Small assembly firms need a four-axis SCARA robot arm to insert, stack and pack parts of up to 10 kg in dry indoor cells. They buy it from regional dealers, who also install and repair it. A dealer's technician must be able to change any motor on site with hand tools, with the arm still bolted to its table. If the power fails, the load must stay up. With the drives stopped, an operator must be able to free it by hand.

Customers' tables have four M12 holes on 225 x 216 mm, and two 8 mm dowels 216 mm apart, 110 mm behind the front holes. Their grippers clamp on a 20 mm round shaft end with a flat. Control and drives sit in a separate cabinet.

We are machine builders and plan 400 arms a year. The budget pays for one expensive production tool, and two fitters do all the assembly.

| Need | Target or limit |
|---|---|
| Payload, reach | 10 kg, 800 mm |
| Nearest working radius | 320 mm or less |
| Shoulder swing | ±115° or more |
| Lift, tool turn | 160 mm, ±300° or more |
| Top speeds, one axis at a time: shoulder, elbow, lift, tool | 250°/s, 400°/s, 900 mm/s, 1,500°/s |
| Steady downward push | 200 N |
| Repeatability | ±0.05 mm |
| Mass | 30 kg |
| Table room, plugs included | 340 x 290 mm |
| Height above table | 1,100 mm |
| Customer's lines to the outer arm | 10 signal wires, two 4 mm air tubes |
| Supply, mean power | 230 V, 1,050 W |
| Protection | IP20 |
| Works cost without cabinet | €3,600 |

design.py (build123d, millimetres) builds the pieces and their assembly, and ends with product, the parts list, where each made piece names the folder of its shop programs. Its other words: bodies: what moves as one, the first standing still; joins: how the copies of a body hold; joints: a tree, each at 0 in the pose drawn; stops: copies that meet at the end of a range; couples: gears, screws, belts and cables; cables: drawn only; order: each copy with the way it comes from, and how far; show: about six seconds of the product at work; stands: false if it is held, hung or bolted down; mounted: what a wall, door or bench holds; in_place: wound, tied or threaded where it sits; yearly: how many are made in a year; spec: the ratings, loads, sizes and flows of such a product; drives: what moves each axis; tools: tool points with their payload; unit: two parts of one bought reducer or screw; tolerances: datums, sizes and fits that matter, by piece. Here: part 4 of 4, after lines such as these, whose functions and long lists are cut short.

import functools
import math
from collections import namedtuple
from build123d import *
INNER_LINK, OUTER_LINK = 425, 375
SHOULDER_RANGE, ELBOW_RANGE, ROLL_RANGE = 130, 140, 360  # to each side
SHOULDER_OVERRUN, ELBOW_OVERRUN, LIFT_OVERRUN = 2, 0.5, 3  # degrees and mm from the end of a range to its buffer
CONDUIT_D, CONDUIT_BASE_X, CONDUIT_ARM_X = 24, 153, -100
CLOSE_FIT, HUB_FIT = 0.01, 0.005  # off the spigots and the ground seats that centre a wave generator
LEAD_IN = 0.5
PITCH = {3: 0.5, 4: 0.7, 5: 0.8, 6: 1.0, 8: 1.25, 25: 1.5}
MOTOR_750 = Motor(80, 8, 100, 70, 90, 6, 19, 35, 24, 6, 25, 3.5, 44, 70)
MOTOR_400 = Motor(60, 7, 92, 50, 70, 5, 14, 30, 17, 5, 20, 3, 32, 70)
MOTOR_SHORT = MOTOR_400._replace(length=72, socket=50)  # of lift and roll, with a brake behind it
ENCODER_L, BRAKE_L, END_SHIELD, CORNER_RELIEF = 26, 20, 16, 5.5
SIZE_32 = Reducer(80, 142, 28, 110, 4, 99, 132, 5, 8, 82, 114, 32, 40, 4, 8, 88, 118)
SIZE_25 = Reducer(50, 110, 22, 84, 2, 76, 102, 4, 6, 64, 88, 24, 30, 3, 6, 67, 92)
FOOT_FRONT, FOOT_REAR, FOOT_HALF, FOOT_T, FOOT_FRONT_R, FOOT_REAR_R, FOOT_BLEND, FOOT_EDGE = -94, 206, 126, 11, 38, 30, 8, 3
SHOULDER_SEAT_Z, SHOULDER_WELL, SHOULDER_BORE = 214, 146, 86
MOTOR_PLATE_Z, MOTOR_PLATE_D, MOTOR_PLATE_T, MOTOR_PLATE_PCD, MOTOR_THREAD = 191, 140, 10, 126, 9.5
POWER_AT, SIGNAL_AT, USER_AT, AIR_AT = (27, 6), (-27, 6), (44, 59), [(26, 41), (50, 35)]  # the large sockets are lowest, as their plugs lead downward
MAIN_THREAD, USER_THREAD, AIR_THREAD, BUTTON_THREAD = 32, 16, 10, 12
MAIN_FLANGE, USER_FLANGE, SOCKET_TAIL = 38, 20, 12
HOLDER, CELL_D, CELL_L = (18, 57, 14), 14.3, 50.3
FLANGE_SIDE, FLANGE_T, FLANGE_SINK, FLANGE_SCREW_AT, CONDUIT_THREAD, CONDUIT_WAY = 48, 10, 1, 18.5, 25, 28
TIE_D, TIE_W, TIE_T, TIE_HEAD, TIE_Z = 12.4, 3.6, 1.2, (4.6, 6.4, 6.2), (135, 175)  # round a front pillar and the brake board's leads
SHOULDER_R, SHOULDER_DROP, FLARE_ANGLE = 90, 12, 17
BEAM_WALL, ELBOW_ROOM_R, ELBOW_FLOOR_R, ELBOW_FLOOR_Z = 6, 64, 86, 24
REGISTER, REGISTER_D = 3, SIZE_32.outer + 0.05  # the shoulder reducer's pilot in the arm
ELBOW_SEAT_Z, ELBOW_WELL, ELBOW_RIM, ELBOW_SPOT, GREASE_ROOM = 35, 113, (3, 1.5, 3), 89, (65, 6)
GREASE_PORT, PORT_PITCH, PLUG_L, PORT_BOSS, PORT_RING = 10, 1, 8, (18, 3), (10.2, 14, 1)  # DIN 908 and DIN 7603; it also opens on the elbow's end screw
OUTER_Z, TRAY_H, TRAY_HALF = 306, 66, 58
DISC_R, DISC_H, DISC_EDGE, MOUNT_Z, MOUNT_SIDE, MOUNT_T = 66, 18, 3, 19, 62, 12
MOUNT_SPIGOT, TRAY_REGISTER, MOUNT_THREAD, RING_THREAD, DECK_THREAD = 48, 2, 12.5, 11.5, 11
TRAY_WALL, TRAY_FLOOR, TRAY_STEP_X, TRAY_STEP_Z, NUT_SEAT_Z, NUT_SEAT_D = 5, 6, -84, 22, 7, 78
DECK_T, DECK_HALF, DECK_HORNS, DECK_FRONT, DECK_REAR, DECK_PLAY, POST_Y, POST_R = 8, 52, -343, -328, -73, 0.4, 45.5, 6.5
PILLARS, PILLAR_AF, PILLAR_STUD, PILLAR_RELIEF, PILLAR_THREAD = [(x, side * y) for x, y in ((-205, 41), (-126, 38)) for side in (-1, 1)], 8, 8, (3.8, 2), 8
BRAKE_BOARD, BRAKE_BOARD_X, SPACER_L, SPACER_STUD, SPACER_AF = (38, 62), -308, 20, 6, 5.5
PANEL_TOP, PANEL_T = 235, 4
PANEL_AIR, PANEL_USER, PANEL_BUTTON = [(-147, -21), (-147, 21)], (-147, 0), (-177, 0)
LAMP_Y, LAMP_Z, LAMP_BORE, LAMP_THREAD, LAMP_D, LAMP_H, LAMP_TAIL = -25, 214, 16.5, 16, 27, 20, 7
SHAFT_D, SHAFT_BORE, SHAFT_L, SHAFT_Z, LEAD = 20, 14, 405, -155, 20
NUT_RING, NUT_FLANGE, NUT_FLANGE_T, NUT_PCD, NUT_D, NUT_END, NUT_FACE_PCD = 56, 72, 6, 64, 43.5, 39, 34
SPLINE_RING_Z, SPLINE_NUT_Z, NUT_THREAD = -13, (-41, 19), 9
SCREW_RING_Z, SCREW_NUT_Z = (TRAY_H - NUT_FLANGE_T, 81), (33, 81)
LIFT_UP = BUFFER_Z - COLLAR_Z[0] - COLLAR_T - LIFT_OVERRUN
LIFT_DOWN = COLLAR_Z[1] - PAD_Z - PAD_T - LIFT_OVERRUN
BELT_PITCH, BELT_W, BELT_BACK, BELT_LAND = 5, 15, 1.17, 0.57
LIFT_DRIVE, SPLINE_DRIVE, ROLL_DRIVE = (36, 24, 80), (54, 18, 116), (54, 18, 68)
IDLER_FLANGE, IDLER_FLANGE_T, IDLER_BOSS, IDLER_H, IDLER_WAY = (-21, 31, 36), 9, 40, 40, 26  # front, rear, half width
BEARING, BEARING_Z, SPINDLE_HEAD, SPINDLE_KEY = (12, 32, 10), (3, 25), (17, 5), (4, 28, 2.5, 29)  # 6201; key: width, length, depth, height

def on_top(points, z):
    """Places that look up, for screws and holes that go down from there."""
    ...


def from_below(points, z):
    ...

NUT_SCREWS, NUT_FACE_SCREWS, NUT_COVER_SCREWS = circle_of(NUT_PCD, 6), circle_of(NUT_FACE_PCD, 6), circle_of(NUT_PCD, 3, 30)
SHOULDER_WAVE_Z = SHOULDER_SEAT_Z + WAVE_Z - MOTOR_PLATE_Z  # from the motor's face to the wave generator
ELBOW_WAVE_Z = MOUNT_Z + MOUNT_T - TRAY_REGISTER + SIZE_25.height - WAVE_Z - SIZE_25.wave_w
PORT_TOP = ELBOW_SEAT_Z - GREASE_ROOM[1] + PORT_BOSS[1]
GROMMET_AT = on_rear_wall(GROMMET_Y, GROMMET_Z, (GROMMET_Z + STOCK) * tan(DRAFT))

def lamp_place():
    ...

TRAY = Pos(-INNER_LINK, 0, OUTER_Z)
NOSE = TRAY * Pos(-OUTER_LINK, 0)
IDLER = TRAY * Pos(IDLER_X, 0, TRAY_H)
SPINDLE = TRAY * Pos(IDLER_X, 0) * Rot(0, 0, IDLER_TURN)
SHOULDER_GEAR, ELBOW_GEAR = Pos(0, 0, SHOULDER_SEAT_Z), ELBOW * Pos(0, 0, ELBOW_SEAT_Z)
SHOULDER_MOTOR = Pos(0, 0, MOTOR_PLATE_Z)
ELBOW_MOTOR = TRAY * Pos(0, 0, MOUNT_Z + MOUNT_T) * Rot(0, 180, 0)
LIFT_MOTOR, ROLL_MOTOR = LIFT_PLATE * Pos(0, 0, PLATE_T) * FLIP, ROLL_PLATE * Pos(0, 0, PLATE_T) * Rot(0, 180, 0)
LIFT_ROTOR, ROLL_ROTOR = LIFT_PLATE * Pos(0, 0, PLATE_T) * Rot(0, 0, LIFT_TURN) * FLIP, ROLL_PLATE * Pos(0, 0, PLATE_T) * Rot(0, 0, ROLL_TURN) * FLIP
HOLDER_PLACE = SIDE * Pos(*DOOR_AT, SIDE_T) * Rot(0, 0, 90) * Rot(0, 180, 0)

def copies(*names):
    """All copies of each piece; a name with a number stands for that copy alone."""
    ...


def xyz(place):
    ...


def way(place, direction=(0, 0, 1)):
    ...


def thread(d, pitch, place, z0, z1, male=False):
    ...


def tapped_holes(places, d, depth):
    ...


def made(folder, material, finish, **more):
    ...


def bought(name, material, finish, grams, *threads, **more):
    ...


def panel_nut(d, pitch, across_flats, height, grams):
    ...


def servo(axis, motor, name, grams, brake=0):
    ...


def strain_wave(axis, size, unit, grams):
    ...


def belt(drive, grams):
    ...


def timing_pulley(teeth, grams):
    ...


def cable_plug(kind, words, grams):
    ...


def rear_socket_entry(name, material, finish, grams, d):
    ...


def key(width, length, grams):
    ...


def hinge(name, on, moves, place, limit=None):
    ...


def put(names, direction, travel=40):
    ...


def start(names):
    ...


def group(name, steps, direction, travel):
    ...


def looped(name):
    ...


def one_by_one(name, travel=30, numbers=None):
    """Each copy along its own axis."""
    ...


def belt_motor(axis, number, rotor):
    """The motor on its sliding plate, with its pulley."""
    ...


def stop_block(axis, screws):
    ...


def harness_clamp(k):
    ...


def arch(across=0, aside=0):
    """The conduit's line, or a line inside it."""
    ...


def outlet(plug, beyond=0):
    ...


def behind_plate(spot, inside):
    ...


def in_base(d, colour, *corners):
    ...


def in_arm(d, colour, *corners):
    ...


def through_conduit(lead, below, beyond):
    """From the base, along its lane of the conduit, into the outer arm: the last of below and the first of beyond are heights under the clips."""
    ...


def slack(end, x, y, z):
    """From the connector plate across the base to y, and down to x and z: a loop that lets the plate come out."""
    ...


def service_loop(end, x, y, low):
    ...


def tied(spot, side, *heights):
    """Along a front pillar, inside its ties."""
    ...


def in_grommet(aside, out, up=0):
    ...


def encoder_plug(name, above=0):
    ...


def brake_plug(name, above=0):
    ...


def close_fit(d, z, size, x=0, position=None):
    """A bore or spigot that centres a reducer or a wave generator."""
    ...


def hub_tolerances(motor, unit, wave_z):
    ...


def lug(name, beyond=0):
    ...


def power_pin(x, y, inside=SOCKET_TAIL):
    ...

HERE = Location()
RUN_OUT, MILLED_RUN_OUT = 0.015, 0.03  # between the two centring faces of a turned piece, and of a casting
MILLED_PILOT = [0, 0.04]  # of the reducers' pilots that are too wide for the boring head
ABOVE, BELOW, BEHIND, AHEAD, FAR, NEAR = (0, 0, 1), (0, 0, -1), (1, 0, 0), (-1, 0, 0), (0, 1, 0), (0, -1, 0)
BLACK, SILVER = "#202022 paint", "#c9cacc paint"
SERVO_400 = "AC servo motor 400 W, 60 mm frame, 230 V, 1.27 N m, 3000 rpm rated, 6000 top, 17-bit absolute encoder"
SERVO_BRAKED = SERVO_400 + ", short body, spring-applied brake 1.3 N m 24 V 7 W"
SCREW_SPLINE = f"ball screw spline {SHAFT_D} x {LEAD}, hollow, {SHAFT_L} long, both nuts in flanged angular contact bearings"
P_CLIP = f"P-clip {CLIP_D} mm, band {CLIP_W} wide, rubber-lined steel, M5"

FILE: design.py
SCREWS = {  # those that hold a motor, a reducer or a nut housing are torqued; those that turn with a shaft have thread lock
    "ISO4762 M3x10": ["Elbow wave screw with thread lock", "Buffer screw with thread lock"],
    "ISO4762 M3x16": ["Nut cover screw"],
    "ISO4762 M4x12": ["Flange screw", "Shoulder wave screw with thread lock", "Collar screw with thread lock", "Spline ring screw", "Plate screw"],
    "ISO4762 M4x16": ["Elbow spline screw", "Block screw", "Idler screw", "Bracket screw"],
    "ISO4762 M4x30": ["Elbow ring screw", "Screw ring screw"],
    "ISO4762 M5x8": ["Clip screw with thread lock"],
    "ISO4762 M5x12": ["Elbow end screw with thread lock", "Deck screw with thread lock", "Lift motor screw", "Roll motor screw"],
    "ISO4762 M5x20": ["Shoulder spline screw"],
    "ISO4762 M5x30": ["Elbow motor screw"],
    "ISO4762 M5x35": ["Shoulder ring screw"],
    "ISO4762 M6x12": ["Idler end screw with thread lock"],
    "ISO4762 M6x16": ["Shoulder motor screw", "Shoulder end screw with thread lock"],
    "ISO4762 M6x20": ["Shoulder plate screw", "Elbow striker screw"],
    "ISO4762 M8x20": ["Elbow stop screw"],
    "ISO4762 M8x25": ["Shoulder striker screw"],
    "ISO4762 M8x30": ["Shoulder stop screw"],
    "ISO7380 M3x6": ["Encoder board screw", "Brake board screw", "Door screw", "Shoulder cap screw", "Elbow cap screw"],
    "ISO7380 M3x8": ["Belt cover screw"],
    "ISO7380 M4x8": ["Earth screw"],
    "ISO7380 M4x10": ["Connector plate screw with thread lock", "Spline pulley screw with thread lock", "Screw pulley screw with thread lock"],
    "ISO7380 M4x16": ["Housing screw"],
    "ISO7380 M4x20": ["Cover screw"],
    "ISO10642 M4x10": ["Panel screw"],
    "ISO4017 M4x20": ["Tension bolt"],
    "ISO4026 M4x5": ["Lift set screw with thread lock", "Roll set screw with thread lock"],
    "ISO4035 M4": ["Tension lock nut"],
    "ISO4032 M4": ["Earth nut"],
    "ISO7089 M4": ["Plate washer", "Idler washer", "Elbow spline washer"],
    "ISO7089 M5": ["Shoulder spline washer"],
    "ISO7089 M8": ["Shoulder stop washer"],
    "ISO2338 5x16": ["Deck dowel"],
    "STUD M4x10": ["Earth stud"],
    "STANDOFF M3x8": ["Board standoff"],
    "CLINCH M3": ["Door nut"],
    "BEARING 6201": ["Idler bearing inner ring", "Idler bearing outer ring"],
    "ORING 82x2": ["Shoulder plate O-ring"],
}

product = {
    "name": "Four-axis SCARA robot arm, 800 mm, 10 kg",
    "yearly": 400,
    "pieces": {
        "Base": made("base", "aluminium A356", SILVER),
        "Inner arm": made("inner_arm", "aluminium A356", SILVER, threads=[thread(GREASE_PORT, PORT_PITCH, Pos(-INNER_LINK, 0), ELBOW_FLOOR_Z, PORT_TOP)]),
        "Outer arm tray": made("tray", "aluminium A356", "#d6d7d9 paint"),
        "Cover": made("cover", "ABS", "#62d41e plastic"),
        "Connector plate": made("connector_plate", "steel DC01", "zinc steel"),
        "Battery door": made("battery_door", "steel DC01", "zinc steel"),
        "Encoder board": made("encoder_board", "FR4", "green plastic"),
        "Brake board": made("brake_board", "FR4", "green plastic"),
        "Conduit flange": made("conduit_flange", "aluminium 6061-T6", BLACK, threads=[thread(CONDUIT_THREAD, PITCH[CONDUIT_THREAD], HERE, 0, FLANGE_T)]),
        "Shoulder motor plate": made("shoulder_motor_plate", "aluminium 6061-T6", "aluminium"),
        "Shoulder hub": made("shoulder_hub", "steel C45", "steel"),
        "Elbow hub": made("elbow_hub", "steel C45", "steel"),
        "Elbow motor mount": made("elbow_mount", "aluminium 6061-T6", "aluminium"),
        "End plate": made("end_plate", "steel C45", "blackened steel"),
        "Elbow end plate": made("elbow_end_plate", "steel C45", "blackened steel"),
        "Joint cap": made("joint_cap", "aluminium 5052-H32", "aluminium"),
        "Shoulder stop block": made("shoulder_stop_block", "steel C45", "zinc steel"),
        "Shoulder striker": made("shoulder_striker", "steel C45", "zinc steel"),
        "Elbow stop block": made("elbow_stop_block", "steel C45", "zinc steel"),
        "Elbow striker": made("elbow_striker", "steel C45", "zinc steel"),
        "Shoulder stop buffer": made("shoulder_stop_buffer", "acetal (POM)", "#9a9c9e plastic"),
        "Elbow stop buffer": made("elbow_stop_buffer", "acetal (POM)", "#9a9c9e plastic"),
        "Harness bracket": made("harness_bracket", "mild steel S235", "zinc steel"),
        "Belt cover": made("belt_cover", "aluminium 5052-H32", "aluminium"),
        "Screw nut housing": made("screw_nut_housing", "aluminium 6061-T6", "aluminium"),
        "Drive deck": made("deck", "aluminium 6061-T6", "aluminium", threads=tapped_holes(on_top(PILLARS, DECK_T), 5, DECK_T)),
        "Motor plate": made("motor_plate", "mild steel S235", "zinc steel"),
        "Idler bracket": made("idler_bracket", "aluminium 6061-T6", "aluminium"),
        "Idler spindle": made("idler_spindle", "steel C45", "steel"),
        "Inner spacer": made("inner_spacer", "free-cutting steel 11SMnPb30", "steel"),
        "Outer spacer": made("outer_spacer", "free-cutting steel 11SMnPb30", "steel"),
        "Idler wheel": made("idler_wheel", "aluminium 6061-T6", "aluminium"),
        "Spline nut pulley": made("spline_pulley", "aluminium 6061-T6", "aluminium"),
        "Screw nut pulley": made("screw_pulley", "aluminium 6061-T6", "aluminium"),
        "Tension block": made("tension_block", "aluminium 6061-T6", "aluminium"),
        "Stop collar": made("stop_collar", "free-cutting steel 11SMnPb30", "blackened steel"),
        "Nut cover": made("nut_cover", "acetal (POM)", "#e6e6e6 plastic"),
        "Lower buffer": made("lower_buffer", "TPU", "black rubber"),
        "Upper buffer": made("upper_pad", "TPU", "black rubber"),
        "Pillar": made("pillar", "aluminium 6061-T6", "aluminium", threads=[thread(5, PITCH[5], HERE, -PILLAR_RELIEF[1], -PILLAR_STUD, True)]),
        "User panel": made("user_panel", "aluminium 5052-H32", BLACK),
        **servo("Shoulder", MOTOR_750, "AC servo motor 750 W, 80 mm frame, 230 V, 2.39 N m, 3000 rpm rated, 5000 top, 17-bit absolute encoder", (1400, 750, 150)),
        **servo("Elbow", MOTOR_400, SERVO_400, (780, 400, 120)),
        **servo("Roll", MOTOR_SHORT, SERVO_BRAKED, (610, 320, 120, 290), BRAKE_L),
        **servo("Lift", MOTOR_SHORT, SERVO_BRAKED, (610, 320, 120, 290), BRAKE_L),
        **strain_wave("Shoulder", 32, SIZE_32, (670, 820, 150, 230)),
        **strain_wave("Elbow", 25, SIZE_25, (290, 430, 90, 100)),
        "Screw spline shaft": bought(SCREW_SPLINE, "hardened steel", "polished steel", 490),
        "Spline nut": bought(SCREW_SPLINE, "bearing steel", "steel", 430, *tapped_holes(on_top(NUT_FACE_SCREWS, SPLINE_NUT_Z[1]), 4, NUT_THREAD)),
        "Screw nut": bought(SCREW_SPLINE, "bearing steel", "steel", 390, *tapped_holes(from_below(NUT_FACE_SCREWS, SCREW_NUT_Z[0]), 4, NUT_THREAD)),
        "Spline nut bearing": bought(SCREW_SPLINE, "bearing steel", "steel", 250, *tapped_holes(from_below(NUT_SCREWS, NUT_SEAT_Z), 4, NUT_FLANGE_T)),
        "Screw nut bearing": bought(SCREW_SPLINE, "bearing steel", "steel", 250, *tapped_holes(on_top(NUT_SCREWS, TRAY_H), 4, NUT_FLANGE_T)),
        "Lift belt": belt(LIFT_DRIVE, 21),
        "Roll motor belt": belt(ROLL_DRIVE, 17),
        "Roll spline belt": belt(SPLINE_DRIVE, 30),
        "Lift motor pulley": timing_pulley(LIFT_DRIVE[1], 55),
        "Roll motor pulley": timing_pulley(ROLL_DRIVE[1], 29),
        "Idler pinion": bought(f"timing pulley HTD 5M, {SPLINE_DRIVE[1]} teeth, {BELT_W} mm belt, bore {BEARING[0]}, keyway, without hub", "steel C45", "blackened steel", 66),
        "Shoulder key": key(MOTOR_750.key, MOTOR_750.key_l, 6.7),
        "Motor key": key(MOTOR_400.key, MOTOR_400.key_l, 3.7),
        "Idler key": key(*SPINDLE_KEY[:2], 3.4),
        "Shoulder shaft seal": bought("rotary shaft seal 30 x 47 x 7, type A, fkm", "rubber FKM", "black rubber", 15),
        "Elbow shaft seal": bought("rotary shaft seal 25 x 40 x 7, type A, fkm", "rubber FKM", "black rubber", 12),
        "Grease plug": bought("screw plug DIN908 M10x1, steel, hexagon socket 5", "mild steel S235", "zinc steel", 7.3, thread(GREASE_PORT, PORT_PITCH, HERE, -1.5, -PLUG_L, True)),
        "Grease plug ring": bought("flat sealing ring DIN 7603 10 x 14 x 1, copper, for M10", "copper, annealed", "copper", 0.6),
        "Earth washer": bought("spring lock washer M4, DIN 127 B, 4.1 x 7.6 x 0.9", "zinc steel", "zinc steel", 0.2),
        "Idler circlip": bought("bore circlip DIN 472 32 x 1.2, groove 33.7 x 1.3", "spring steel", "blackened spring steel", 2.3, flexible=True),
        "Snap ring": bought("round wire snap ring DIN 7993 A20, on a shaft 20, wire 2", "spring steel", "blackened spring steel", 1.44),
        "Board spacer": bought("male-female hexagon standoff M3 x 20 + 6, 5.5 across flats, brass", "brass", "brass", 4.45,
                               thread(3, PITCH[3], HERE, -1.5 * PITCH[3], -SPACER_STUD, True), *tapped_holes(on_top([(0, 0)], SPACER_L), 3, SPACER_STUD)),
        "Motor plug": cable_plug("power", "3 pins and earth, shielded, 630 V, 16 A", 22),
        "Encoder plug": cable_plug("encoder", "A coded, 5 pins, shielded, 60 V, 4 A", 14),
        "Brake plug": cable_plug("brake", "3 pins, 60 V, 3 A", 6),
        "Power socket": rear_socket_entry("keyed circular panel socket M32, rear mounted, 22 pins, 500 V, 4 of 23 A and 18 of 13 A, earth first", "aluminium", "nickel", 60, MAIN_THREAD),
        "Signal socket": rear_socket_entry("keyed circular panel socket M32, rear mounted, 16 pins, 60 V, 5 A", "aluminium", "nickel", 55, MAIN_THREAD),
        "User inlet": rear_socket_entry("circular panel plug M12 A, 12 pins, M16 rear mount, 30 V, 1.5 A", "pa66", "black plastic", 12, USER_THREAD),
        "Main socket nut": panel_nut(MAIN_THREAD, 1.5, 36, 4, 11),
        "User socket": bought("circular panel socket M12 A, 12 pins, M16 mount, 30 V, 1.5 A", "pa66", "black plastic", 12, thread(USER_THREAD, 1.5, HERE, 0, -15, True)),
        "User socket nut": panel_nut(USER_THREAD, 1.5, 19, 3, 2.8),
        "Air union": bought("push-in bulkhead union for 4 mm tube, M10x1, 10 bar", "pbt", "black plastic", 7, thread(AIR_THREAD, 1, HERE, 0, -17, True)),
        "Air union nut": panel_nut(AIR_THREAD, 1, 14, 3, 2.3),
        "Brake release button": bought("panel push button 12 mm, momentary, raised, 36 V, 2 A", "aluminium", "black plastic", 6, thread(BUTTON_THREAD, 0.75, HERE, 0, -12, True)),
        "Button nut": panel_nut(BUTTON_THREAD, 0.75, 14, 2, 1),
        "Signal lamp": bought("dome signal lamp 16 mm, LED, 24 V DC, 20 mA, smoked lens", "pc", "#2a2a2e plastic", 10, thread(LAMP_THREAD, 1, HERE, 0, -LAMP_TAIL, True)),
        "Lamp nut": panel_nut(LAMP_THREAD, 1, 19, 2.5, 2.4),
        "Conduit fitting": bought("swivel conduit fitting M25x1.5 for 24 mm conduit, with strain relief", "pa66", "black plastic", 26, thread(CONDUIT_THREAD, 1.5, HERE, 0, -FLANGE_T, True)),
        "Grommet": bought("split rubber grommet for a 14 mm hole, 14 x 10, 6 mm wall", "rubber", "black rubber", 1.4, flexible=True),
        "Harness clip band": bought(P_CLIP, "zinc steel", "zinc steel", 6.8),
        "Harness clip liner": bought(P_CLIP, "rubber", "black rubber", 1.7, flexible=True),
        "Cable tie": bought(f"cable tie {TIE_W} x 140, nylon, 180 N", "pa66", "natural white nylon", 0.71, flexible=True),
        "Earth terminal": bought("bare crimp ring terminal M4, 1.5-2.5 mm2", "copper, tinned", "tin", 0.7),
        "Battery holder": bought("self-adhesive battery holder 1 x AA, with leads and plug", "ABS", "black plastic", 6),
        "Encoder battery": bought("lithium thionyl chloride cell ER14505, size AA, 3.6 V 2.4 Ah, primary", "steel", "#3a5fa8 plastic", 18),
        **{name: {"bought": size} for size, names in SCREWS.items() for name in names},
    },
    "bodies": {
        "base": copies("Base"),
        "shoulder rotor": copies("Shoulder motor rotor", "Shoulder key", "Shoulder hub", "End plate-1", "Shoulder end screw with thread lock", "Shoulder wave generator", "Shoulder wave screw with thread lock"),
        "inner arm": copies("Inner arm", "Shoulder flexspline", "Shoulder crossed roller bearing", "Shoulder upper O-ring", "Shoulder ring screw", "Joint cap-1", "Joint cap-2", "Shoulder cap screw",
                            "Elbow cap screw", "Shoulder striker", "Shoulder striker screw", "Elbow stop block", "Elbow stop screw", "Elbow stop buffer", "Buffer screw with thread lock-3", "Buffer screw with thread lock-4",
                            "Grease plug", "Grease plug ring", "Elbow circular spline", "Elbow lower O-ring", "Elbow spline washer", "Elbow spline screw"),
        "elbow rotor": copies("Elbow motor rotor", "Motor key-1", "Elbow hub", "Elbow end plate", "Elbow end screw with thread lock", "Elbow wave generator", "Elbow wave screw with thread lock"),
        "outer arm": copies("Outer arm tray", "Elbow motor stator", "Elbow motor encoder", "Elbow motor screw", "Elbow motor mount", "Elbow shaft seal", "Elbow flexspline", "Elbow crossed roller bearing",
                            "Elbow upper O-ring", "Elbow ring screw", "Elbow striker", "Elbow striker screw", "Grommet", "Drive deck", "Deck dowel", "Deck screw with thread lock", "Spline nut bearing", "Spline ring screw",
                            "Nut cover", "Nut cover screw", "Screw nut bearing", "Screw ring screw", "Motor plate", "Plate washer", "Plate screw", "Lift motor stator", "Lift motor brake",
                            "Lift motor encoder", "Lift motor screw", "Lift belt", "Tension block", "Block screw", "Tension bolt", "Tension lock nut", "Roll motor stator", "Roll motor brake", "Roll motor encoder",
                            "Roll motor screw", "Roll motor belt", "Roll spline belt", "Idler bracket", "Idler washer", "Idler screw", "Idler bearing outer ring", "Outer spacer", "Idler circlip", "Board spacer",
                            "Brake board", "Brake board screw", "Pillar", "User panel", "Panel screw", "Brake release button", "Button nut", "Cover", "Cover screw", "Signal lamp", "Lamp nut",
                            "Conduit flange-2", "Conduit fitting-2", "User socket", "User socket nut-2", "Earth terminal-5", "Earth washer-4", "Earth screw-2",
                            "Belt cover", "Belt cover screw", "Screw nut housing", "Housing screw", "Upper buffer", "Brake plug",
                            "Harness bracket-2", "Harness clip band-2", "Harness clip liner-2", "Clip screw with thread lock-2", "Cable tie")
                     + copies("Flange screw")[2:] + copies("Bracket screw")[2:] + copies("Air union")[2:] + copies("Air union nut")[2:] + copies("Motor plug")[1:] + copies("Encoder plug")[1:],
        "spline nut": copies("Spline nut", "Spline nut pulley", "Spline pulley screw with thread lock", "Lower buffer"),
        "shaft": copies("Screw spline shaft", "Stop collar", "Collar screw with thread lock", "Snap ring"),
        "screw nut": copies("Screw nut", "Screw nut pulley", "Screw pulley screw with thread lock"),
        "lift rotor": copies("Lift motor rotor", "Motor key-2", "Lift motor pulley", "Lift set screw with thread lock"),
        "idler": copies("Idler spindle", "Idler key", "Idler wheel", "Idler pinion", "End plate-2", "Idler end screw with thread lock", "Idler bearing inner ring", "Inner spacer"),
        "roll rotor": copies("Roll motor rotor", "Motor key-3", "Roll motor pulley", "Roll set screw with thread lock"),
    },
    "joins": [
        # Standoffs, door nuts and studs are self-clinching
        ["Deck dowel-1", "Drive deck-1", "press"],
        *[[tie, f"Pillar-{k % 2 + 1}", "tie"] for k, tie in enumerate(copies("Cable tie"))],
        *[[ring, "Screw spline shaft-1", "snap"] for ring in copies("Snap ring")],
        *[[insert, "Connector plate-1", "press"] for insert in copies("Board standoff", "Door nut", "Earth stud")],
        *[[collar, "Screw spline shaft-1", "clamp"] for collar in copies("Stop collar")],
        *[[ring, "Idler spindle-1", "press"] for ring in copies("Idler bearing inner ring")],
        ["Shoulder shaft seal-1", "Shoulder motor plate-1", "press"],
        ["Elbow shaft seal-1", "Elbow motor mount-1", "press"],
        ["Lower buffer-1", "Spline nut-1", "press"],
        ["Upper buffer-1", "Screw nut housing-1", "press"],
        ["Battery holder-1", "Battery door-1", "glue"],
        ["Encoder battery-1", "Battery holder-1", "snap"],
    ],
    "joints": [
        hinge("shoulder", "base", "inner arm", SHOULDER_GEAR, SHOULDER_RANGE),
        hinge("elbow", "inner arm", "outer arm", ELBOW_GEAR, ELBOW_RANGE),
        hinge("roll", "outer arm", "spline nut", NOSE, ROLL_RANGE),
        {"name": "lift", "type": "slide", "on": "spline nut", "moves": "shaft", "at": xyz(NOSE), "axis": [0, 0, 1], "range": [-LIFT_DOWN, LIFT_UP]},
        hinge("shoulder rotor", "base", "shoulder rotor", SHOULDER_MOTOR),
        hinge("elbow rotor", "outer arm", "elbow rotor", ELBOW_MOTOR),
        hinge("screw nut", "outer arm", "screw nut", NOSE * Pos(0, 0, TRAY_H)),
        hinge("lift rotor", "outer arm", "lift rotor", LIFT_MOTOR),
        hinge("idler", "outer arm", "idler", IDLER * Pos(0, 0, IDLER_H / 2)),
        hinge("roll rotor", "outer arm", "roll rotor", ROLL_MOTOR),
    ],
    # All stops lie past the controller's ranges; the roll has none.
    # Zeros are set with a key in the setting slots of shoulder and elbow, with the shaft's flat square to the outer arm, and with the lower collar against its buffer.
    "stops": [{"joint": "lift", "at": LIFT_UP + LIFT_OVERRUN, "between": ["Stop collar-1", "Lower buffer-1"]},
              {"joint": "lift", "at": -LIFT_DOWN - LIFT_OVERRUN, "between": ["Stop collar-2", "Upper buffer-1"]}],
    "couples": [
        {"follows": "shoulder rotor", "drive": "shoulder", "ratio": -SIZE_32.ratio, "between": ["Shoulder wave generator-1", "Shoulder flexspline-1"], "unit": True},
        {"follows": "elbow rotor", "drive": "elbow", "ratio": -SIZE_25.ratio - 1, "between": ["Elbow wave generator-1", "Elbow flexspline-1"], "unit": True},
        # The screw nut turns with the roll as well, one to one, so that the shaft keeps its height; a couple has one driver
        {"follows": "screw nut", "drive": "lift", "ratio": -360 / LEAD, "between": ["Screw nut-1", "Screw spline shaft-1"], "unit": True},
        {"follows": "lift rotor", "drive": "screw nut", "ratio": LIFT_DRIVE[0] / LIFT_DRIVE[1], "between": ["Lift motor pulley-1", "Screw nut pulley-1"], "belt": "Lift belt-1"},
        {"follows": "idler", "drive": "roll", "ratio": SPLINE_DRIVE[0] / SPLINE_DRIVE[1], "between": ["Idler pinion-1", "Spline nut pulley-1"], "belt": "Roll spline belt-1"},
        {"follows": "roll rotor", "drive": "idler", "ratio": ROLL_DRIVE[0] / ROLL_DRIVE[1], "between": ["Roll motor pulley-1", "Idler wheel-1"], "belt": "Roll motor belt-1"},
    ],
    # Shoulder and elbow are rated by their reducers, lift and roll by their motors, and the roll's peak by its belts; the controller holds each motor to that.
    # It limits a steady push on the work to 250 N, and the lift to 1 g under 10 kg: the joints' bearings then take 98 and 243 N m of the 129 and 290 N m that they allow.
    # Top speeds and peak torques are for one axis at a time; the controller slows the shoulder by load and pose, so that the elbow stays within its own.
    "drives": [
        {"joint": "shoulder", "by": ["Shoulder motor stator-1", "Shoulder motor rotor-1"], "rated": 83, "peak": 213, "speed": 300},
        {"joint": "elbow", "by": ["Elbow motor stator-1", "Elbow motor rotor-1"], "rated": 27, "peak": 69, "speed": 473},
        {"joint": "lift", "by": ["Lift motor stator-1", "Lift motor rotor-1"], "rated": 500, "peak": 1200, "speed": 1100, "brake": True, "with": "roll"},
        {"joint": "roll", "by": ["Roll motor stator-1", "Roll motor rotor-1"], "rated": 8.8, "peak": 11.5, "speed": 1875, "brake": True},
    ],
    "tools": [{"on": "Screw spline shaft-1", "at": xyz(NOSE * Pos(0, 0, SHAFT_Z)), "payload_kg": 10}],
    # Supply, all from the controller's cabinet, where each rail has its fuse, and where the stop button and the guard cut the drives and let the brakes close:
    #   motors      four servo drives, 3 x 230 V: shoulder 4.8 A, 14 A peak, on the 23 A pins; the others 2.8 A, 8.4 A peak. Those of lift and roll short their motors whenever they are off or without power. Power socket, 16 pins, one 4-core lead to each motor's power plug.
    #   24 V, 1 A   brake output, steady 24 V with a battery behind it, and servo-on line. Power socket, 4 pins, brake lead, brake board J1; from there J2 the lift's brake, J5 the roll's, J3 the release button, J4 the lamp.
    #               J1 has 4 ways, J3 has 3 and J4 has 5, so that no lead fits another's header; only the brakes, which are wired alike, share the 2-way plug.
    #   5 V, 0.8 A  and one RS-485 pair for each encoder. Signal socket, encoder board J1; from J2 to J5 one cable to each encoder plug.
    #   3.6 V cell  keeps the encoders' turn counts: holder, encoder board J6.
    #   earth       power socket, a pin of its own, to one stud on the connector plate; from a second stud to the base's side wall and to the drive deck. No wire runs in the inner arm.
    #   screens     of the motor leads: on each plug's shell, and gathered behind the power socket to the third stud. Of the encoder leads: on each plug's shell, and by a pin of J1 to J5 to the board's standoffs.
    #   user lines  12 wires of 30 V 1.5 A and two 4 mm air tubes, from the connector plate to the user panel.
    # All leads are torsion cables with thin-wall ETFE cores in a PUR sheath: motors 4 x 0.5 mm2, 600 V, screened; encoders 5 x 0.2, screened; brake 4 x 0.25; user 12 x 0.14; earth 1.5. They fill 48% of the fittings.
    # The clips take the bundle's twist and pull, so nothing moves beyond them. All plugs on the boards latch. Every lead to the connector plate lets it come 200 mm out.
    # The cabinet's cables have angled plugs that lead downward and stand 45 mm off the plate.
    "cables": [
        {"d": CONDUIT_D, "finish": "#1c1c1e plastic", "through": arch()},
        in_base(5, "orange", *slack(power_pin(9, 3), 76, -72, 70), (58, -42, 70), (60, -42, 165), outlet("shoulder power", 24), outlet("shoulder power")),
        in_base(4, "green", *slack(encoder_plug("J4"), 70, -73, 40), (75, 28, 104), outlet("shoulder encoder", 17), outlet("shoulder encoder")),
        in_base(6, "grey", behind_plate(SIGNAL_AT, SOCKET_TAIL), behind_plate(SIGNAL_AT, 26), encoder_plug("J1", 27), encoder_plug("J1")),
        in_base(2, "red", HOLDER_PLACE * Pos(0, -27, HOLDER[2]), HOLDER_PLACE * Pos(0, -27, 59), encoder_plug("J6", 45), encoder_plug("J6")),
        in_base(3, "yellow", power_pin(1, -10), power_pin(1, -10, 23), (71, 65, 45), lug("supply", 12), lug("supply")),
        in_base(2, "yellow", power_pin(8, -6), power_pin(8, -6, 34), lug("screens", 26), lug("screens")),
        in_base(3, "yellow", lug("to base"), lug("to base", 11), (165, -15, 58), (171, -26, 101), lug("base", 10), lug("base")),
        through_conduit("elbow power", service_loop(power_pin(-9, -3), 70, 19, 48), [204, (-86, 48, 190), in_grommet(-0.5, -14, 1), in_grommet(-5, 21, -1), outlet("elbow power", 20), outlet("elbow power")]),
        through_conduit("elbow encoder", service_loop(encoder_plug("J2"), 115, -45, 46), [208, (-68, 48, 187), in_grommet(4, -17, -2.5), in_grommet(1, 10, 1), outlet("elbow encoder", 23), outlet("elbow encoder")]),
        through_conduit("roll power", service_loop(power_pin(-4, 6), 146, -56, 96), [199, (-138, -3, 197), outlet("roll power", 17), outlet("roll power")]),
        through_conduit("roll encoder", service_loop(encoder_plug("J3"), 157, -47, 46), [203, (-115, 5, 200), outlet("roll encoder", 18), outlet("roll encoder")]),
        through_conduit("lift power", service_loop(power_pin(-1, -3), 116, -58, 87), [196, (-121, -27, 198), (-139, -22, 189), outlet("lift power", 16), outlet("lift power")]),
        through_conduit("lift encoder", service_loop(encoder_plug("J5"), 131, -47, 33), [194, (-132, -24, 199), (-172, -17, 205), outlet("lift encoder", 15), outlet("lift encoder")]),
        through_conduit("brake", service_loop(power_pin(3, 9), 77, 9, 36), [194, (-200, 22, 211), *tied("inside", 1, 182, 122), (-264, 39, 114), brake_plug("J1", 20), brake_plug("J1")]),
        through_conduit("user", service_loop(behind_plate(USER_AT, SOCKET_TAIL), 173, -36, 118), [200, (*PANEL_USER, 206), (*PANEL_USER, PANEL_TOP - 15)]),
        through_conduit("earth", [lug("to deck"), lug("to deck", 11), (156, 61, 95), (110, 41, 18), 18], [213, (-126, 24, 193), (-138, 31, 167), lug("deck", 9), lug("deck")]),
        through_conduit("near air", service_loop(behind_plate(AIR_AT[0], 18), 177, -51, 125), [204, (*PANEL_AIR[0], 201), (*PANEL_AIR[0], PANEL_TOP - 20)]),
        through_conduit("far air", service_loop(behind_plate(AIR_AT[1], 18), 185, 46, 67), [206, (*PANEL_AIR[1], 200), (*PANEL_AIR[1], PANEL_TOP - 20)]),
        in_arm(3, "black", brake_plug("J2"), brake_plug("J2", 20), (-311, -39, 140), outlet("lift brake", 9), outlet("lift brake")),
        in_arm(3, "black", brake_plug("J5"), brake_plug("J5", 20), (-267, 40, 107), *tied("outside", 1, 125, 138), (-207, 49, 150), outlet("roll brake", 9), outlet("roll brake")),
        in_arm(3, "black", brake_plug("J3"), brake_plug("J3", 20), (-284, 32, 116), *tied("ahead", 1, 126, 186), (-210, 24, 197), (*PANEL_BUTTON, 204), (*PANEL_BUTTON, PANEL_TOP - 23)),
        # The lamp's lead hangs in a loop beside the roll motor, so that the cover lifts clear of the panel with the lamp wired
        in_arm(2.5, "black", brake_plug("J4"), brake_plug("J4", 21), (-243, -43, 117), *tied("outside", -1, 128, 180), (-215, -32, 191), (-68, -28, 197), (-68, -28, 40), (-69, -44, 40), (-65, -46, 214),
               TRAY * lamp_place() * Pos(0, -LAMP_THREAD / 2, -LAMP_TAIL)),
    ],
    "order": [
        start("Base"),
        put("Earth terminal-4", NEAR), put("Earth washer-3", NEAR), put("Earth screw-1", NEAR),
        *stop_block("Shoulder", (1, 2)), put("Shoulder stop washer", BELOW), put("Shoulder stop screw", BELOW, 60),
        *group("inner arm", [
            start("Inner arm"), *stop_block("Elbow", (3, 4)), put("Elbow stop screw", ABOVE), put("Shoulder striker", BELOW), put("Shoulder striker screw", BELOW),
            put("Joint cap-1", BELOW), put("Shoulder cap screw", BELOW),
            *group("shoulder reducer", [start("Shoulder circular spline, Shoulder crossed roller bearing, Shoulder flexspline"), put("Shoulder upper O-ring", ABOVE, 10), put("Shoulder lower O-ring", BELOW, 10)], BELOW, 40),
            put("Shoulder ring screw", BELOW, 60)], ABOVE, 60),
        put("Shoulder spline washer", BELOW, 230), put("Shoulder spline screw", BELOW, 230),
        *group("shoulder drive", [
            start("Shoulder motor plate"), put("Shoulder shaft seal", ABOVE), put("Shoulder plate O-ring", ABOVE),
            *group("shoulder motor", [start("Shoulder motor stator, Shoulder motor rotor, Shoulder motor encoder"), put("Shoulder key", BEHIND, 10)], BELOW, 50),
            put("Shoulder motor screw", BELOW, 150), put("Shoulder hub", ABOVE), put("End plate-1", ABOVE), put("Shoulder end screw with thread lock", ABOVE),
            put("Shoulder wave generator", ABOVE), put("Shoulder wave screw with thread lock", ABOVE)], BELOW, 250),
        # The screws of the shoulder's plate and of the elbow's motor are torqued while the motor turns slowly, so that each wave generator centres itself
        put("Shoulder plate screw", BELOW, 220),
        *group("outer arm", [
            start("Outer arm tray"), put("Elbow striker", BELOW), put("Elbow striker screw", BELOW),
            *group("elbow mount", [start("Elbow motor mount"), put("Elbow shaft seal", BELOW)], ABOVE, 20),
            *group("elbow motor", [start("Elbow motor stator, Elbow motor rotor, Elbow motor encoder"), put("Motor key-1", AHEAD, 10)], ABOVE, 80),
            put("Elbow motor screw", ABOVE, 160), put("Elbow hub", BELOW, 60), put("Elbow end plate", BELOW), put("Elbow end screw with thread lock", BELOW),
            # The wave generator follows the reducer, and goes in at its toothed end
            *group("elbow reducer", [start("Elbow circular spline, Elbow crossed roller bearing, Elbow flexspline"), put("Elbow upper O-ring", ABOVE, 10), put("Elbow lower O-ring", BELOW, 10)], BELOW, 40),
            put("Elbow ring screw", BELOW), put("Elbow wave generator", BELOW), put("Elbow wave screw with thread lock", BELOW),
            *group("deck", [
                start("Drive deck"), put("Deck dowel", ABOVE),
                *group("idler", [
                    start("Idler bracket"), put("Idler bearing inner ring-1, Idler bearing outer ring-1", ABOVE, 50), put("Inner spacer, Outer spacer", ABOVE),
                    put("Idler bearing inner ring-2, Idler bearing outer ring-2", ABOVE), put("Idler circlip", ABOVE, 10), put("Idler spindle", ABOVE, 100),
                    put("Idler key", way(SPINDLE, BEHIND), 10), *one_by_one("Tension lock nut", 10, (2, 3)), *one_by_one("Tension bolt", 20, (2, 3))], ABOVE, 60),
                put("Idler washer", ABOVE), put("Idler screw", ABOVE), put("Idler wheel", BELOW, 60), put("Idler pinion", BELOW), put("End plate-2", BELOW), put("Idler end screw with thread lock", BELOW),
                *group("tension block", [start("Tension block"), *one_by_one("Tension lock nut", 10, (1,)), *one_by_one("Tension bolt", 20, (1,))], ABOVE, 20),
                put("Block screw", ABOVE)], ABOVE, 80),
            put("Deck screw with thread lock", ABOVE), *belt_motor("Lift", 1, LIFT_ROTOR), *belt_motor("Roll", 2, ROLL_ROTOR),
            # On the bench, the screw nut is run on from the sleeve that it comes on; the screw spline then goes in whole
            *group("screw spline", [
                start("Screw spline shaft, Spline nut, Spline nut bearing"), put("Spline nut pulley", ABOVE, 250), put("Spline pulley screw with thread lock", ABOVE),
                *group("screw nut", [start("Screw nut, Screw nut bearing"), put("Screw nut pulley", BELOW), put("Screw pulley screw with thread lock", BELOW)], ABOVE, 240)], ABOVE, 240),
            put("Spline ring screw", BELOW),
            # Through the floor's hatch, with plates and idler slid in; the two long belts go over the top of the shaft first. The jacks then tension them.
            looped("Roll motor belt"), looped("Roll spline belt"), looped("Lift belt"), put("Plate washer", ABOVE), put("Plate screw", ABOVE),
            *group("screw nut housing", [start("Screw nut housing"), put("Upper buffer", ABOVE)], ABOVE, 200), put("Housing screw", ABOVE), put("Screw ring screw", ABOVE),
            put("Belt cover", BELOW), put("Belt cover screw", BELOW), put("Lower buffer", BELOW, 130), put("Nut cover", BELOW, 170), put("Nut cover screw", BELOW, 60),
            # Each collar goes on past its groove, and is drawn back over the snap ring before it is clamped
            put("Stop collar-1", BELOW, 60), put("Stop collar-2", ABOVE), put("Snap ring-1", BELOW, 50), put("Snap ring-2", ABOVE, 20), *one_by_one("Collar screw with thread lock")], ABOVE, 60),
        put("Elbow spline washer", BELOW, 60), put("Elbow spline screw", BELOW, 60), put("Grease plug ring", BELOW), put("Grease plug", BELOW), put("Joint cap-2", BELOW), put("Elbow cap screw", BELOW),
        put("Board spacer", ABOVE), put("Brake board", ABOVE), put("Brake board screw", ABOVE), put("Earth terminal-5", ABOVE), put("Earth washer-4", ABOVE), put("Earth screw-2", ABOVE),
        put("Pillar", ABOVE),
        # The harness is finished and tested on the bench: panel, conduit, both flanges, plugs, and the sockets of power and user lines
        *group("user panel", [
            start("User panel"), put("Conduit flange-2", ABOVE), put("Flange screw-3, Flange screw-4", ABOVE, 20), *harness_clamp(2), put("Bracket screw-3, Bracket screw-4", ABOVE, 20), put("Conduit fitting-2", ABOVE),
            put("Air union-3, Air union-4, User socket, Brake release button", ABOVE), put("Air union nut-3, Air union nut-4, User socket nut-2, Button nut", BELOW)], ABOVE, 40),
        put("Panel screw", ABOVE), put("Grommet", way(GROMMET_AT), 15),
        *one_by_one("Motor plug", 12, (2,)), *one_by_one("Encoder plug", 12, (2,)), *one_by_one("Motor plug", 20, (1, 3, 4)), *one_by_one("Encoder plug", 20, (1, 3, 4)), *one_by_one("Brake plug", 20),
        {"put": copies("Cable tie"), "in_place": "tied"},
        # The cover's window goes over the free end of the harness, and slides up along the conduit for service
        *group("cover", [start("Cover"), put("Signal lamp", way(lamp_place())), put("Lamp nut", way(lamp_place(), BELOW), 15)], ABOVE, 260),
        put("Cover screw", ABOVE, 200),
        *group("conduit end", [start("Conduit flange-1"), put("Conduit fitting-1", ABOVE)], ABOVE, 40), put("Flange screw-1, Flange screw-2", ABOVE, 20),
        # The base's clip is closed on the bundle in front of the window, and goes up with its bracket
        *harness_clamp(1), put("Bracket screw-1, Bracket screw-2", ABOVE, 20),

        *group("connector plate", [
            start("Connector plate"), put("Board standoff, Earth stud", FAR), put("Door nut", NEAR), put("Air union-1, Air union-2", FAR), put("Air union nut-1, Air union nut-2", NEAR),
            put("Power socket, Signal socket, User inlet", NEAR), put("Main socket nut, User socket nut-1", FAR),
            put("Earth terminal-1, Earth terminal-2, Earth terminal-6", NEAR), put("Earth terminal-3", NEAR), put("Earth washer-1, Earth washer-2, Earth washer-5", NEAR), put("Earth nut", NEAR),
            put("Encoder board", NEAR), put("Encoder board screw", NEAR)], FAR, 40),
        put("Connector plate screw with thread lock", FAR),
        *group("battery door", [start("Battery door"), put("Battery holder", NEAR), put("Encoder battery", NEAR)], FAR, 30),
        put("Door screw", FAR),
    ],
    "show": [
        {"move": {"shoulder": 55, "elbow": 60, "lift": 45}, "seconds": 1},
        {"move": {"lift": -120}, "seconds": 0.5},
        {"move": {"lift": 45}, "seconds": 0.5},
        {"move": {"shoulder": -60, "elbow": -85, "roll": 180}, "seconds": 1.6},
        {"move": {"lift": -120}, "seconds": 0.5},
        {"move": {"roll": -90}, "seconds": 0.5},
        {"move": {"lift": 45}, "seconds": 0.5},
        {"move": {"shoulder": 0, "elbow": 0, "roll": 0, "lift": 0}, "seconds": 1.1},
    ],
    "tolerances": {
        "Base": {"general": "ISO 2768-mK", "datums": [[0, FOOT_HALF - 10, 0], [0, SIZE_32.pilot / 2, SHOULDER_SEAT_Z + 1]],
                 "features": [close_fit(SIZE_32.pilot, SHOULDER_SEAT_Z + 1, MILLED_PILOT), close_fit(SHOULDER_BORE, SHOULDER_SEAT_Z - 5, "H6", position=MILLED_RUN_OUT)]},
        "Inner arm": {"general": "ISO 2768-mK", "datums": [[0, SIZE_32.outer / 2 - 1, REGISTER - SHOULDER_DROP]],
                      "features": [close_fit(REGISTER_D, 1.5 - SHOULDER_DROP, "H7"), close_fit(SIZE_25.pilot, ELBOW_SEAT_Z + LEAD_IN, "H7", -INNER_LINK)]},
        "Outer arm tray": {"general": "ISO 2768-mK", "datums": [[0, SIZE_25.outer / 2 - 1, TRAY_REGISTER], [0, SIZE_25.outer / 2, 1]],
                           "features": [close_fit(SIZE_25.outer, 1, MILLED_PILOT), close_fit(MOUNT_SPIGOT, MOUNT_Z - 3, "H6", position=MILLED_RUN_OUT)]},
        "Shoulder motor plate": {"general": "ISO 2768-fH", "datums": [[MOTOR_PLATE_PCD / 2, 0, MOTOR_PLATE_T], [0, (SHOULDER_BORE - CLOSE_FIT) / 2, MOTOR_PLATE_T + 1]],
                                 "features": [close_fit(SHOULDER_BORE - CLOSE_FIT, MOTOR_PLATE_T + 1, "h6"), close_fit(MOTOR_750.pilot, 2, "H6", position=RUN_OUT)]},
        "Elbow motor mount": {"general": "ISO 2768-fH", "datums": [[MOUNT_SIDE / 2 - 2, 0, MOUNT_T], [0, (MOUNT_SPIGOT - CLOSE_FIT) / 2, MOUNT_T + 2]],
                              "features": [close_fit(MOUNT_SPIGOT - CLOSE_FIT, MOUNT_T + 2, "h6"), close_fit(MOTOR_400.pilot, 2, "H6", position=RUN_OUT)]},
        "Shoulder hub": hub_tolerances(MOTOR_750, SIZE_32, SHOULDER_WAVE_Z),
        "Elbow hub": hub_tolerances(MOTOR_400, SIZE_25, ELBOW_WAVE_Z),
    },
    "stands": False,
    "mounted": ["Base-1"],
    "spec": {"grams": 25000, "volts": 230, "watts": 1050, "ip": 20},
}
